**Background**

Home cooks cut herbs, meat, poultry joints, vegetables and packaging with one pair of kitchen scissors. They also expect the pair to loosen tight bottle caps and crack a nut. We want such a pair for the household market, sold under several shops' names. A storage sheath is a separate project.

**Goals**

- Cut along at least 70 mm of blade, right to the tips, without wet skin or stalks sliding away.
- Open to at least 60°.
- Give at least 1.5 times the hand's force at the middle of the blades.
- Grip screw caps of 28 to 32 mm, and crack walnuts.
- Let either loop take the thumb or three fingers of a large hand: an oval of at least 50 x 25 mm clear in each, and comfortable in a hard squeeze.
- Weigh no more than 100 g, for long sessions at the board.

**Constraints**

- Volume: 200,000 pairs a year.
- Cost: a cheap household article. Cost matters at every piece and every operation.
- Size when shut: it must lie in a drawer tray of 240 x 110 mm, and be no more than 20 mm thick.
- Load: an ordinary squeeze is 100 N. A full squeeze of 300 N, from fingers or palm, must break nothing.
- Duty: 50,000 strokes with no adjustment by the user.
- Environment: food acids, grease, and a dishwasher at 70 °C. All materials must suit contact with food.
- The processes and suppliers are open.

# The design

Positions are measured from the pivot axis, with x toward the tips. The blades slide on each other in the plane z = 0.

## What the hand does to the scissors

The hand acts at the loop's centre, 85 mm behind the pivot. Three cases at the full 300 N set the sizes:

- **A hard cut 25 mm from the pivot:** 300 x 85 / 25 = 1,020 N at the edge, so the pivot carries 1,020 + 300 = 1,320 N. Cuts nearer in need the loops so far apart that a hand can't squeeze fully.
- **A nut behind the pivot:** the force depends on where the nut sits (decision 4).
- **A squeeze against the closing stop,** from fingers or palm.

## Design decisions

**1. Dividing the length.** The blades reach 90.5 mm ahead of the pivot and the handles 119.5 mm behind it, 210 mm in all. At mid-blade, 45 mm out, the hand's force is multiplied by 85 / 45 = 1.9; at the tip by 0.94. The tray would allow 30 mm more. Spent on the blades, it moves their middle to 60 mm, and 85 / 60 = 1.4 misses the target. Spent on the handles, it adds weight and makes the hand travel about a third further for the same cut.

**2. Two halves from the same shapes.** Both blades share one outline, and one handle fits both: its outside is symmetrical about z = 0, so the two line up when one is turned over. A small thumb loop with a large finger loop would need a second handle mould, and the thumb could use only one of them.

**3. Blades that press together where they cross.** The steel is stainless 420, hardened to 52 to 55 HRC: it takes an edge and bears the dishwasher. Each blade is 2.5 mm thick and 25.4 mm wide at the pivot. Each is bowed toward the other, 0.35 mm at the tip, so the edges press at the crossing point all along the stroke. The bevels are 55°. Shut, the edges have crossed by 1.6 mm at the tips.

- Thickness costs weight: about 5,800 mm³ x 0.00775 g/mm³ = 45 g a blade. At 2.0 mm the pair would save 18 g and still not reach 100 g, while bending stiffness would fall to (2.0 / 2.5)³ = 51%. I keep 2.5 mm. The blades must be narrower instead, by 26 g of their 90 g. Ahead of the pivot lie only 2 x 3,700 mm³ x 0.00775 g/mm³ = 57 g, so sideways stiffness there falls to about 1 - 26 / 57 = 54%; and a full squeeze then reaches cuts nearer in than 25 mm, which load the pivot beyond 1,320 N. How narrow the blades can be, still cut cleanly and not overload the pivot has to be worked out and tested.
- One blade has 42 flutes across its bevel, 1.3 mm wide, 0.4 mm deep and 1.5 mm apart, to hold skin and stalks. The other stays plain, which saves a grinding operation.

**4. Caps and nuts between the shanks.** Eleven teeth are punched into each tang, in an arc centred 42.5 mm behind the pivot. The nut gets 300 x 85 / 42.5 = 600 N. At 25° of opening the tooth tips lie on a 32.2 mm circle; a 28 mm cap is held at about 20°. A gripper 26 mm from the pivot would press harder, but with the same hollow it must open to about 40° for a 32 mm cap, a long reach for a hard twist. The teeth need no extra piece, since the tang is punched anyway.

**5. A pivot that takes up its own wear.** A plain rivet, set tight, loses its grip as the faces wear. A screw needs adjusting, which the brief rules out. I use a shoulder rivet with a disc spring under its head.

- The shoulder seats on the plain blade, so the 4.9 mm journal sets the spring: 0.2 mm into its 0.45 mm of travel, about 110 N. A stack 0.1 mm out should still give 70 to 135 N. But the steel washer alone may be 0.1 mm out, and a stack 0.2 mm thin leaves the spring slack, so the tolerances of the whole stack have to be worked out before release. The forces are estimates to be tested.
- A 4.5 mm square neck keys the rivet to the plain blade. The serrated blade turns on the 5.9 mm journal in a 6.0 mm bore: 1,320 / (5.9 x 2.5) = 90 MPa in the hard cut.
- A nylon washer is the sliding face. A 14 mm steel washer above it carries the spring's 12.5 mm rim, which would overhang the 12 mm nylon.
- A polypropylene cap snaps over the steel washer's rim and covers the stack. Underneath, the rivet's tail stands only 1.2 mm off the blade, inside the handles' thickness.

**6. Loops that are wide under the fingers.** Loops of bare steel would need no moulding, but 300 N over 50 x 2.5 mm is 2.4 MPa on the fingers. A moulded bar about 9.5 mm wide brings it to 0.6 MPa. Separate scales riveted to the tang would add pieces and leave seams for food.

- The handle is polypropylene with 30% glass; plain polypropylene has less than half the strength.
- The tang runs inside the inner bar to x = -87, just past the middle of the stop nub at x = -86. The plastic locks through two slots in it.
- At the front slot the steel alone sees 300 x 63 / 36.8 mm³ = 510 MPa, well within hardened 420.
- The nubs meet at y = 0 and hold the inner bars 6.4 mm apart.
- A soft liner, 1.5 mm thick at mid-height, leaves about 56 x 31 mm for the fingers.

**7. Opening wide.** Opening ends a little past 90°, when the back of each blade meets the front of the other handle.

## Making 200,000 pairs a year

- **Blades:** stamped from strip, bowed, hardened and ground. This asks for one thickness, rounded corners, and holes wider than the strip is thick. The round bore is punched small and ground to size. The flutes are ground into the finished bevel.
- **Handles:** injection moulded round the tang, with 4° of draft from z = 0 on the main outline. The gate is at the front, where it can pack the thick shank; a small flat lets it be clipped off.
- **Liners:** thermoplastic elastomer, a second shot that bonds to the handle.
- **Rivet:** stainless 304, cold headed in two blows, so the diameters fall from the head to the unset tail.
- **Cap:** injection moulded, with a bead low enough to strip off the core.
- **Bought:** nylon washer 6.4 x 12 x 1, steel washer 6.4 x 14 x 0.8, stainless disc spring 12.5 x 6.2 x 0.35.

## Putting a pair together

1. Mould a handle onto each finished blade, then a liner into each loop.
2. Grease the bearing faces and lay the serrated half on the plain half.
3. Add the nylon washer, the steel washer, and the spring with its rim down.
4. Put the rivet through from above, its neck in the square hole.
5. Press the shoulder home and spin the tail over.
6. Check that the tips cross when the nubs meet, and make a test cut.
7. Snap the cap on.

## Against the brief

| Target | Verdict |
|---|---|
| 70 mm of cutting edge | Met: 79 mm |
| Cut to the tips, food held | Edges cross by 1.6 mm at the tips; the cut is to be tested |
| Open 60° | Met: over 90° |
| 1.5 times the force at mid-blade | Met: 1.9, from the loop's centre |
| Caps of 28 to 32 mm | Met for size; grip to be tested |
| Walnuts | To be tested, with up to 600 N |
| Loops 50 x 25 mm, either for the thumb | Met: about 56 x 31 mm, both alike |
| Comfort in a hard squeeze | To be tested |
| 100 g | **Missed:** about 126 g, of which the blades are 90 g; see decision 3 |
| Tray 240 x 110 mm, 20 mm thick | Met: 210 x 99 mm, 13.5 mm thick over the cap |
| 300 N from fingers or palm | **Not shown:** at least 400 N at the outer bar in sound plastic, but perhaps 200 N where its streams meet; the inner bar is to be worked out, see below |
| 50,000 strokes | To be tested |
| Dishwasher, acids, food contact | Materials chosen for it; to be tested |
| Cheap at 200,000 a year | Not costed |

**Weak spots.** The outer bar of each loop is plastic alone. I estimate that at 4 mm deep it would reach its strength at 260 N from a palm during a cut, and at 280 N from a point load against the stop. So the outer bar is about 6 mm deep, to bear about 260 x (6 / 4)² = 585 N from a palm. Where it turns at the back it is 5 mm, which should still bear 260 x (5 / 4)² = 406 N. The added depth costs about 1 g a handle and makes the pair 99 mm wide, still within the tray. All this is for sound plastic. Where its two streams meet, glass-filled plastic keeps half its strength at best: 406 x 0.5 = 203 N if that is at the back, short of 300 N. The bar must be made deeper there, or the gate moved so that the streams meet beside the tang; moulded loops must then bear 300 N in a test. The inner bar should bear 300 N, but its bending must yet be calculated, above all behind the tang's end. Steel round the outer bar would add about 3 x 2.5 x 90 mm³ x 0.00775 = 5 g a handle to a pair that is already heavy. The pivot also stiffens when a dishwasher strips its grease: from about 2 to 3.5 N at the loops to perhaps 4.5 to 10 N, until it is oiled again. That stays open: the buyer must say whether users can be asked to oil it. If not, the bearing faces need a coating that runs dry.

## What holds up release

The model that follows still has the wide blades. They hold up its release, since the blade's outline fixes its stamping tool. So do the loops, since the outer bar's depth and the gate fix the handle's mould, and the pivot's stack, until its tolerances are worked out.

design.py (build123d, millimetres) builds the pieces and their assembly, and ends with product, the parts list, where each made piece names the folder of its shop programs. Its other words: bodies: what moves as one, the first standing still; joins: how the copies of a body hold; joints: a tree, each at 0 in the pose drawn; holds_by: the pair that keeps a setting, or hand, or load; lifted: off the floor for this move; flexible: thin and springy; stops: copies that meet at the end of a range; order: each copy with the way it comes from, and how far; show: about six seconds of the product at work; set: formed after fitting; yearly: how many are made in a year; spec: the ratings, loads, sizes and flows of such a product.

FILE: design.py
"""Kitchen scissors, 21 cm, without their sheath. Each half is drawn shut and as the upper one: pivot at the origin, tip toward +x, inner face of the blade on z = 0."""
from functools import cache
from math import cos, radians, sin, tan

from build123d import *


# Opening, in degrees from shut; at its widest the back of each blade meets the other handle
OPEN, WIDEST = 13.5, 91.5

# Blades: drawn flat, as the pivot holds them
BLADE_T, BLADE_HALF, TIP_X, TIP_HALF = 2.5, 12.7, 90.5, 0.8
BOW = 0.35  # at the tip: when free, each curves toward the other in one even arc from the heel on, so that the edges press wherever they cross
EDGE = [(0, -BLADE_HALF), (60, -6.8), (TIP_X, -TIP_HALF)]
SPINE = [(TIP_X, TIP_HALF), (60, 8), (0, BLADE_HALF)]
BACK = [(-8, BLADE_HALF, 14), (-21, -3.5, 1.5)]  # x, y, corner radius
HEEL, BEVEL = 12.5, 55  # where the bevel begins along the edge, and its angle; it begins with a square step
FLUTES, FLUTE_FROM, FLUTE_PITCH, FLUTE_W, FLUTE_DEPTH = 42, 21, 1.5, 1.3, 0.4
TANG = [(-55.5, -4.5, 3), (-87, -4.5, 1.4), (-87, -7.6, 1.4), (-52, -8.5, 8), (-51.5, -19, 8), (-56, -29, 1.4), (-39, -16, 25), (-26, -13.2, 40)]  # runs on under the fingers to the nub, with 1.1 of cover
KEY_SLOTS, KEY_SLOT_W = [((-22, -8.3), (-30, -8.6)), ((-43, -13), (-46.5, -15.8))], 3.3  # the plastic locks through them

# Gripper, for bottle caps of 28 to 32 mm: a hollow in the shank, and the tang's teeth standing out of it
JAW_AT, JAW_R, ROOT_R = (-42.5, 9.5), 17.5, 17.1
TEETH, TOOTH_STEP, TOOTH_H, GULLET_R = 11, 7, 1, 0.4

# Handles: a wedge that is thickest on the inner side
HANDLE_HALF, WEDGE, DRAFT, FRONT_LEAN, EDGE_R = 5.2, 2.5, 4, 12, 1.2
BAR_Y = -3.2
INNER = [(-21, -2), (-30, -2), (-52, BAR_Y), (-88, BAR_Y)]
LOOP = [(90, 13), (14.5, 88), (33.5, 127), (65.9, -48.25)]  # radius and turn of each arc, on round the loop to the front
NUB_AT, NUB_R, NUB_HALF, NUB_DRAFT, NUB_EDGE_R, NUB_BLEND = (-86, -3.5), 3.8, 2.8, 1, 0.8, 1
GATE_X = -13.8  # a small flat on the front corner, where the gate is clipped off
ANCHOR = Pos(-50, -10)  # the handle's own origin, in the middle of the tang, toward which the plastic shrinks

# Soft liners
EYE_Y, LINER_T = -10.5, 1.5
EYE = [(-69, -10.9), (-82, EYE_Y), (-95, EYE_Y), (-109, -13), (-112.5, -22.5), (-105.5, -33.5), (-94, -40.5), (-80, -41), (-67, -33), (-58.5, -24), (-57, -16), (-60.5, -12.5)]
FLARE = [(0, 0), (2, 0.2), (3.5, 0.8), (4.5, 1.7), (HANDLE_HALF, 2.7)]  # height, and how far the liner's face stands back from the eye
SEAT = [(0, LINER_T), (2.8, 1.6), (HANDLE_HALF, 3.3)]  # the same for its seat, a crown that keys it and covers the tang

# Pivot: a shoulder rivet, fast in the plain blade; the serrated blade turns on its greased journal, under two washers and a spring
BORE_D, PLAY = 6, 0.1
SQUARE, SQUARE_R = 4.5, 1.5  # keys the rivet to the plain blade; its neck swells to fill this hole
HEAD_D, HEAD_H, HEAD_RIM, HEAD_R = 10.5, 1.8, 1, 0.2
TAIL_D, TAIL_H, TAIL_R = 7, 1.2, 0.9  # the low, smooth head that riveting leaves underneath
THRUST_D, THRUST_T, WASHER_D, WASHER_T, WASHER_BORE = 12, 1, 14, 0.8, 6.4  # M6 washers: thin nylon, and steel to BS 4320 form D
SPRING_D, SPRING_BORE, SPRING_T, SPRING_FREE, SPRING_SET = 12.5, 6.2, 0.35, 0.8, 0.6  # DIN 2093 C12.5, which gives 110 N as set
WASHER_Z = BLADE_T + THRUST_T
SPRING_Z = WASHER_Z + WASHER_T
JOURNAL_L = SPRING_Z + SPRING_SET  # the shoulder seats on the plain blade, so this length sets the tension

# Cap: it snaps over the rim of the steel washer
CAP_D, CAP_H, CAP_SIDE, CAP_R, CAP_DRAFT, CAP_GAP = 19, 5.7, 3.8, 2.5, 3, 0.2
CAP_WALL, BEAD, BEAD_RAMP = 1.3, 0.3, 0.25
CAP_Z = BLADE_T + CAP_GAP

LIE, MID_Z = 1.3, 4.55

STANDING = (Align.CENTER, Align.CENTER, Align.MIN)


def polar(centre, radius, angle):
    return centre[0] + radius * cos(radians(angle)), centre[1] + radius * sin(radians(angle))


def leftward(curve, at):
    return (curve % at).rotate(Axis.Z, 90)


def cutting_edge():
    return Edge.make_three_point_arc(*EDGE)


def flute_places():
    edge = cutting_edge()
    along = [(FLUTE_FROM + k * FLUTE_PITCH) / edge.length for k in range(FLUTES)]
    return [Plane(edge @ at, x_dir=edge % at, z_dir=(0, 0, 1)).location for at in along]


@cache
def blade_outline():
    teeth = [polar(JAW_AT, ROOT_R - TOOTH_H * (k % 2), -90 + (TEETH - k) * TOOTH_STEP / 2) for k in range(2 * TEETH + 1)]
    with BuildSketch() as outline:
        with BuildLine():
            add(cutting_edge())
            Line(EDGE[-1], SPINE[0])
            ThreePointArc(*SPINE)
            Polyline(SPINE[-1], *[corner[:2] for corner in BACK + teeth + TANG], EDGE[0])
        make_face()
        for x, y, radius in BACK + TANG + [(*root, GULLET_R) for root in teeth[2:-1:2]]:
            fillet(outline.vertices().sort_by_distance((x, y))[0], radius)
    return outline.face()


@cache
def bevelled_blade():
    """What both blades share."""
    edge, run = cutting_edge(), 1 / tan(radians(BEVEL))
    heel = HEEL / edge.length
    with BuildPart() as blade:
        with BuildSketch():
            add(blade_outline())
            for start, end in KEY_SLOTS:
                SlotCenterPoint((Vector(start) + Vector(end)) / 2, end, KEY_SLOT_W, mode=Mode.SUBTRACT)
        extrude(amount=BLADE_T, dir=(0, 0, 1))
        with BuildSketch(Plane(edge @ heel, x_dir=leftward(edge, heel), z_dir=edge % heel)):  # the bevel, out past the tip
            Polygon((-run, -1), (run * (BLADE_T + 1), BLADE_T + 1), (-run, BLADE_T + 1), align=None)
        revolve(axis=Axis(edge.arc_center, (0, 0, 1)), revolution_arc=15, mode=Mode.SUBTRACT)
    return blade.part


def make_plain_blade():
    with BuildPart() as blade:
        add(bevelled_blade())
        with BuildSketch():
            RectangleRounded(SQUARE, SQUARE, SQUARE_R)
        extrude(amount=BLADE_T, mode=Mode.SUBTRACT)
    return blade.part


def make_serrated_blade():
    with BuildSketch() as vee:
        Polygon((-FLUTE_W, -FLUTE_DEPTH), (FLUTE_W, -FLUTE_DEPTH), (0, FLUTE_DEPTH), align=None)
    flute = Solid.extrude(vee.face(), Vector(0, BLADE_T / tan(radians(BEVEL)), BLADE_T))  # runs up the bevel
    with BuildPart() as blade:
        add(bevelled_blade())
        Hole(BORE_D / 2)
        with Locations(flute_places()):
            add(flute, mode=Mode.SUBTRACT)
    return blade.part


@cache
def grip_body():
    """Handle and liner as one, before the eye is opened."""
    top = Plane.XY.offset(HANDLE_HALF).rotated((WEDGE, 0, 0))
    with BuildPart() as nub:
        with BuildSketch(), Locations(NUB_AT):
            Circle(NUB_R)
        extrude(amount=NUB_HALF, taper=NUB_DRAFT)
        fillet(nub.edges().sort_by(Axis.Z)[-1], NUB_EDGE_R)
    with BuildPart() as grip:
        with BuildSketch():
            with BuildLine():
                side = Polyline(*INNER)
                for radius, turn in LOOP:
                    side = JernArc(side @ 1, side % 1, radius, turn)
                front = Line(side @ 1, INNER[0])
            make_face()
            with Locations(JAW_AT):
                Circle(JAW_R, mode=Mode.SUBTRACT)
        extrude(amount=HANDLE_HALF + 1, taper=DRAFT)
        split(bisect_by=top, keep=Keep.BOTTOM)
        split(bisect_by=Plane(front @ 0, z_dir=leftward(front, 0).rotate(Axis(front @ 0, front % 0), -FRONT_LEAN)))
        shank_corners = grip.edges().filter_by_position(Axis.Z, 1, HANDLE_HALF - 2).filter_by_position(Axis.X, JAW_AT[0] - JAW_R, 0)
        fillet([*grip.faces().filter_by(top).edges(), *shank_corners], EDGE_R)
        add(nub)
        fillet(grip.edges(Select.NEW).filter_by(lambda edge: edge.center().Z > 0.1), NUB_BLEND)
        split(bisect_by=Plane.XZ)  # the flat on which the two nubs meet
        split(bisect_by=Plane.YZ.offset(GATE_X), keep=Keep.BOTTOM)
        mirror(about=Plane.XY)
    return grip.part


@cache
def eye_body(seat=False):
    """The finger opening, which flares toward both faces; or the liner's seat round it."""
    eye, spots = Edge.make_spline([Vector(p) for p in EYE], periodic=True), [k / 24 for k in range(24)]
    with BuildPart() as body:
        for z, back in sorted({(side * z, back) for z, back in (SEAT if seat else FLARE) for side in (-1, 1)}):
            with BuildSketch(Plane.XY.offset(z)):
                with BuildLine():
                    Spline([eye @ at - leftward(eye, at) * back for at in spots], periodic=True)
                make_face()
        loft(ruled=seat)
    return body.part


def make_handle():
    with BuildPart() as handle, Locations(ANCHOR.inverse()):
        add(grip_body())
        add(eye_body(seat=True), mode=Mode.SUBTRACT)
        add(bevelled_blade(), mode=Mode.SUBTRACT)
    return handle.part


def make_liner():
    with BuildPart() as liner:
        add(grip_body())
        add(eye_body(seat=True), mode=Mode.INTERSECT)
        add(eye_body(), mode=Mode.SUBTRACT)
    return liner.part


def rivet_top():
    """Head and journal, with the shoulder on z = 0."""
    journal, rim, crown = (BORE_D - PLAY) / 2, (HEAD_D / 2, JOURNAL_L + HEAD_RIM), (0, JOURNAL_L + HEAD_H)
    with BuildSketch(Plane.XZ) as section:
        with BuildLine():
            Polyline(crown, (0, 0), (journal, 0), (journal, JOURNAL_L), (HEAD_D / 2, JOURNAL_L), rim)
            TangentArc(crown, rim, tangent=(1, 0))
        make_face()
        fillet(section.vertices().filter_by(lambda corner: corner.X > 0 and corner.Y > 0), HEAD_R)
    return section.face()


def make_pivot_rivet():
    """As set."""
    with BuildPart() as rivet:
        revolve(Plane.XZ * rivet_top(), Axis.Z)
        with BuildSketch():
            RectangleRounded(SQUARE, SQUARE, SQUARE_R)
        extrude(amount=-BLADE_T)
        with Locations((0, 0, -BLADE_T - TAIL_H)):
            Cylinder(TAIL_D / 2, TAIL_H, align=STANDING)
        fillet(rivet.edges().sort_by(Axis.Z)[0], TAIL_R)
    return rivet.part


def make_washer(d=WASHER_D, thickness=WASHER_T):
    with BuildPart() as washer:
        Cylinder(d / 2, thickness, align=STANDING)
        Hole(WASHER_BORE / 2)
    return washer.part


def make_thrust_washer():
    return make_washer(THRUST_D, THRUST_T)


def make_disc_spring():
    """At its free height: the rivet's head presses it down."""
    with BuildPart() as spring:
        with BuildSketch(Plane.XZ):
            Polygon((SPRING_D / 2, 0), (SPRING_D / 2, SPRING_T), (SPRING_BORE / 2, SPRING_FREE), (SPRING_BORE / 2, SPRING_FREE - SPRING_T), align=None)
        revolve(axis=Axis.Z)
    return spring.part


def cap_form():
    """The whole dome, standing on z = 0."""
    rim = (CAP_D / 2 - CAP_SIDE * tan(radians(CAP_DRAFT)), CAP_SIDE)
    with BuildPart() as form:
        with BuildSketch(Plane.XZ) as section:
            with BuildLine():
                Polyline((0, CAP_H), (0, 0), (CAP_D / 2, 0), rim)
                TangentArc((0, CAP_H), rim, tangent=(1, 0))
            make_face()
            fillet(section.vertices().sort_by_distance(rim)[0], CAP_R)
        revolve(axis=Axis.Z)
    return form.part


def make_pivot_cap():
    """Hollow, with a lead-in, a bead and a groove for the washer"""
    form, groove, low = cap_form(), WASHER_D / 2, WASHER_Z - CAP_Z
    bore, high, ceiling = groove - BEAD, low + WASHER_T, (0, CAP_H - CAP_WALL)
    eave = (bore - CAP_WALL * tan(radians(CAP_DRAFT)), CAP_SIDE - CAP_WALL / 3)
    with BuildPart() as cap:
        add(form)
        with BuildSketch(Plane.XZ) as hollow:
            with BuildLine():
                Polyline(ceiling, (0, 0), (groove, 0), (bore, low - BEAD_RAMP), (groove, low), (groove, high), (bore, high), eave)
                TangentArc(ceiling, eave, tangent=(1, 0))
            make_face()
            fillet(hollow.vertices().sort_by_distance(eave)[0], CAP_WALL / 2)
        revolve(axis=Axis.Z, mode=Mode.SUBTRACT)
    return cap.part


if __name__ == "__main__":
    handle, liner = make_handle(), make_liner()
    lying = Pos(0, 0, MID_Z) * Rot(0, LIE, 0)
    upper, pivot = lying * Rot(0, 0, OPEN / 2), lying * Rot(0, 0, -OPEN / 2)
    lower = pivot * Rot(180, 0, 0)
    assembly = Compound(children=[
        upper * make_serrated_blade(),  # Serrated blade-1
        upper * ANCHOR * handle,  # Handle-1
        upper * liner,  # Liner-1
        lower * make_plain_blade(),  # Plain blade-1
        lower * ANCHOR * handle,  # Handle-2
        lower * liner,  # Liner-2
        pivot * Pos(0, 0, BLADE_T) * make_thrust_washer(),  # Thrust washer-1
        pivot * Pos(0, 0, WASHER_Z) * make_washer(),  # Washer-1
        pivot * Pos(0, 0, SPRING_Z) * make_disc_spring(),  # Disc spring-1
        pivot * make_pivot_rivet(),  # Pivot rivet-1
        pivot * Pos(0, 0, CAP_Z) * make_pivot_cap(),  # Pivot cap-1
    ])

UP = [sin(radians(LIE)), 0, cos(radians(LIE))]
DOWN = [-v for v in UP]
ABOVE, BELOW = {"from": UP, "travel": 20}, {"from": DOWN, "travel": 20}
MOULDED_ON = ABOVE
product = {
    "name": "Kitchen scissors",
    "yearly": 200000,
    "pieces": {
        "Serrated blade": {"folder": "serrated_blade", "material": "stainless steel 420", "finish": "stainless steel"},
        "Plain blade": {"folder": "plain_blade", "material": "stainless steel 420", "finish": "stainless steel"},
        "Handle": {"folder": "handle", "material": "PP-GF30", "finish": "black plastic"},  # glass-filled, since the slim loops are squeezed to crack nuts
        "Liner": {"folder": "liner", "material": "TPE", "finish": "#484a48 plastic"},
        "Pivot cap": {"folder": "pivot_cap", "material": "PP", "finish": "black plastic"},
        "Pivot rivet": {"folder": "pivot_rivet", "material": "stainless steel 304", "finish": "stainless steel", "set": True},
        "Thrust washer": {"bought": "plastic washer M6, 6.4 x 12 x 1, thin, nylon", "material": "pa66", "finish": "white nylon", "grams": 0.09},
        "Washer": {"bought": "washer BS 4320 form D M6, 6.4 x 14 x 0.8", "material": "stainless steel 304", "finish": "stainless steel", "grams": 0.77},
        "Disc spring": {"bought": "disc spring DIN 2093 C, 12.5 x 6.2 x 0.35, stainless", "material": "stainless spring steel 301",
                        "finish": "stainless steel", "grams": 0.25, "flexible": True},
    },
    "bodies": {"serrated half": ["Serrated blade-1", "Handle-1", "Liner-1"],
               "plain half": ["Plain blade-1", "Handle-2", "Liner-2", "Pivot rivet-1", "Disc spring-1", "Washer-1", "Thrust washer-1", "Pivot cap-1"]},
    "joins": [["Handle-1", "Serrated blade-1", "overmould"], ["Liner-1", "Handle-1", "overmould"],
              ["Handle-2", "Plain blade-1", "overmould"], ["Liner-2", "Handle-2", "overmould"],
              ["Pivot rivet-1", "Plain blade-1", "stake"], ["Pivot cap-1", "Washer-1", "snap"]],
    "joints": [{"name": "pivot", "type": "hinge", "on": "serrated half", "moves": "plain half", "at": [0, 0, MID_Z], "axis": DOWN,
                "range": [-OPEN, WIDEST - OPEN], "holds_by": ["Thrust washer-1", "Serrated blade-1"], "lifted": True}],
    "stops": [{"joint": "pivot", "at": -OPEN, "between": ["Handle-2", "Handle-1"]},
              {"joint": "pivot", "at": WIDEST - OPEN, "between": ["Plain blade-1", "Handle-1"]}],
    "order": [{"put": ["Serrated blade-1"]}, {"put": ["Handle-1"], **MOULDED_ON}, {"put": ["Liner-1"], **MOULDED_ON},
              {"group": "plain half", "steps": [{"put": ["Plain blade-1"]}, {"put": ["Handle-2"], **MOULDED_ON}, {"put": ["Liner-2"], **MOULDED_ON}]},
              {"put": ["@plain half"], **BELOW},
              *({"put": [copy], **ABOVE} for copy in ("Thrust washer-1", "Washer-1", "Disc spring-1", "Pivot rivet-1", "Pivot cap-1"))],
    "show": [{"move": {"pivot": 45}, "seconds": 1.5}, {"move": {"pivot": -OPEN}, "seconds": 1.3}, {"move": {"pivot": 30}, "seconds": 1.2},
             {"move": {"pivot": -OPEN}, "seconds": 1.2}, {"move": {"pivot": 0}, "seconds": 0.8}],
    "spec": {"size": [210, None, None], "grams": 126,  # the length when shut
             "loads": [{"joint": "pivot", "newtons": 300}]},  # a hand's full squeeze; it opens the loops with 40 N at most
}
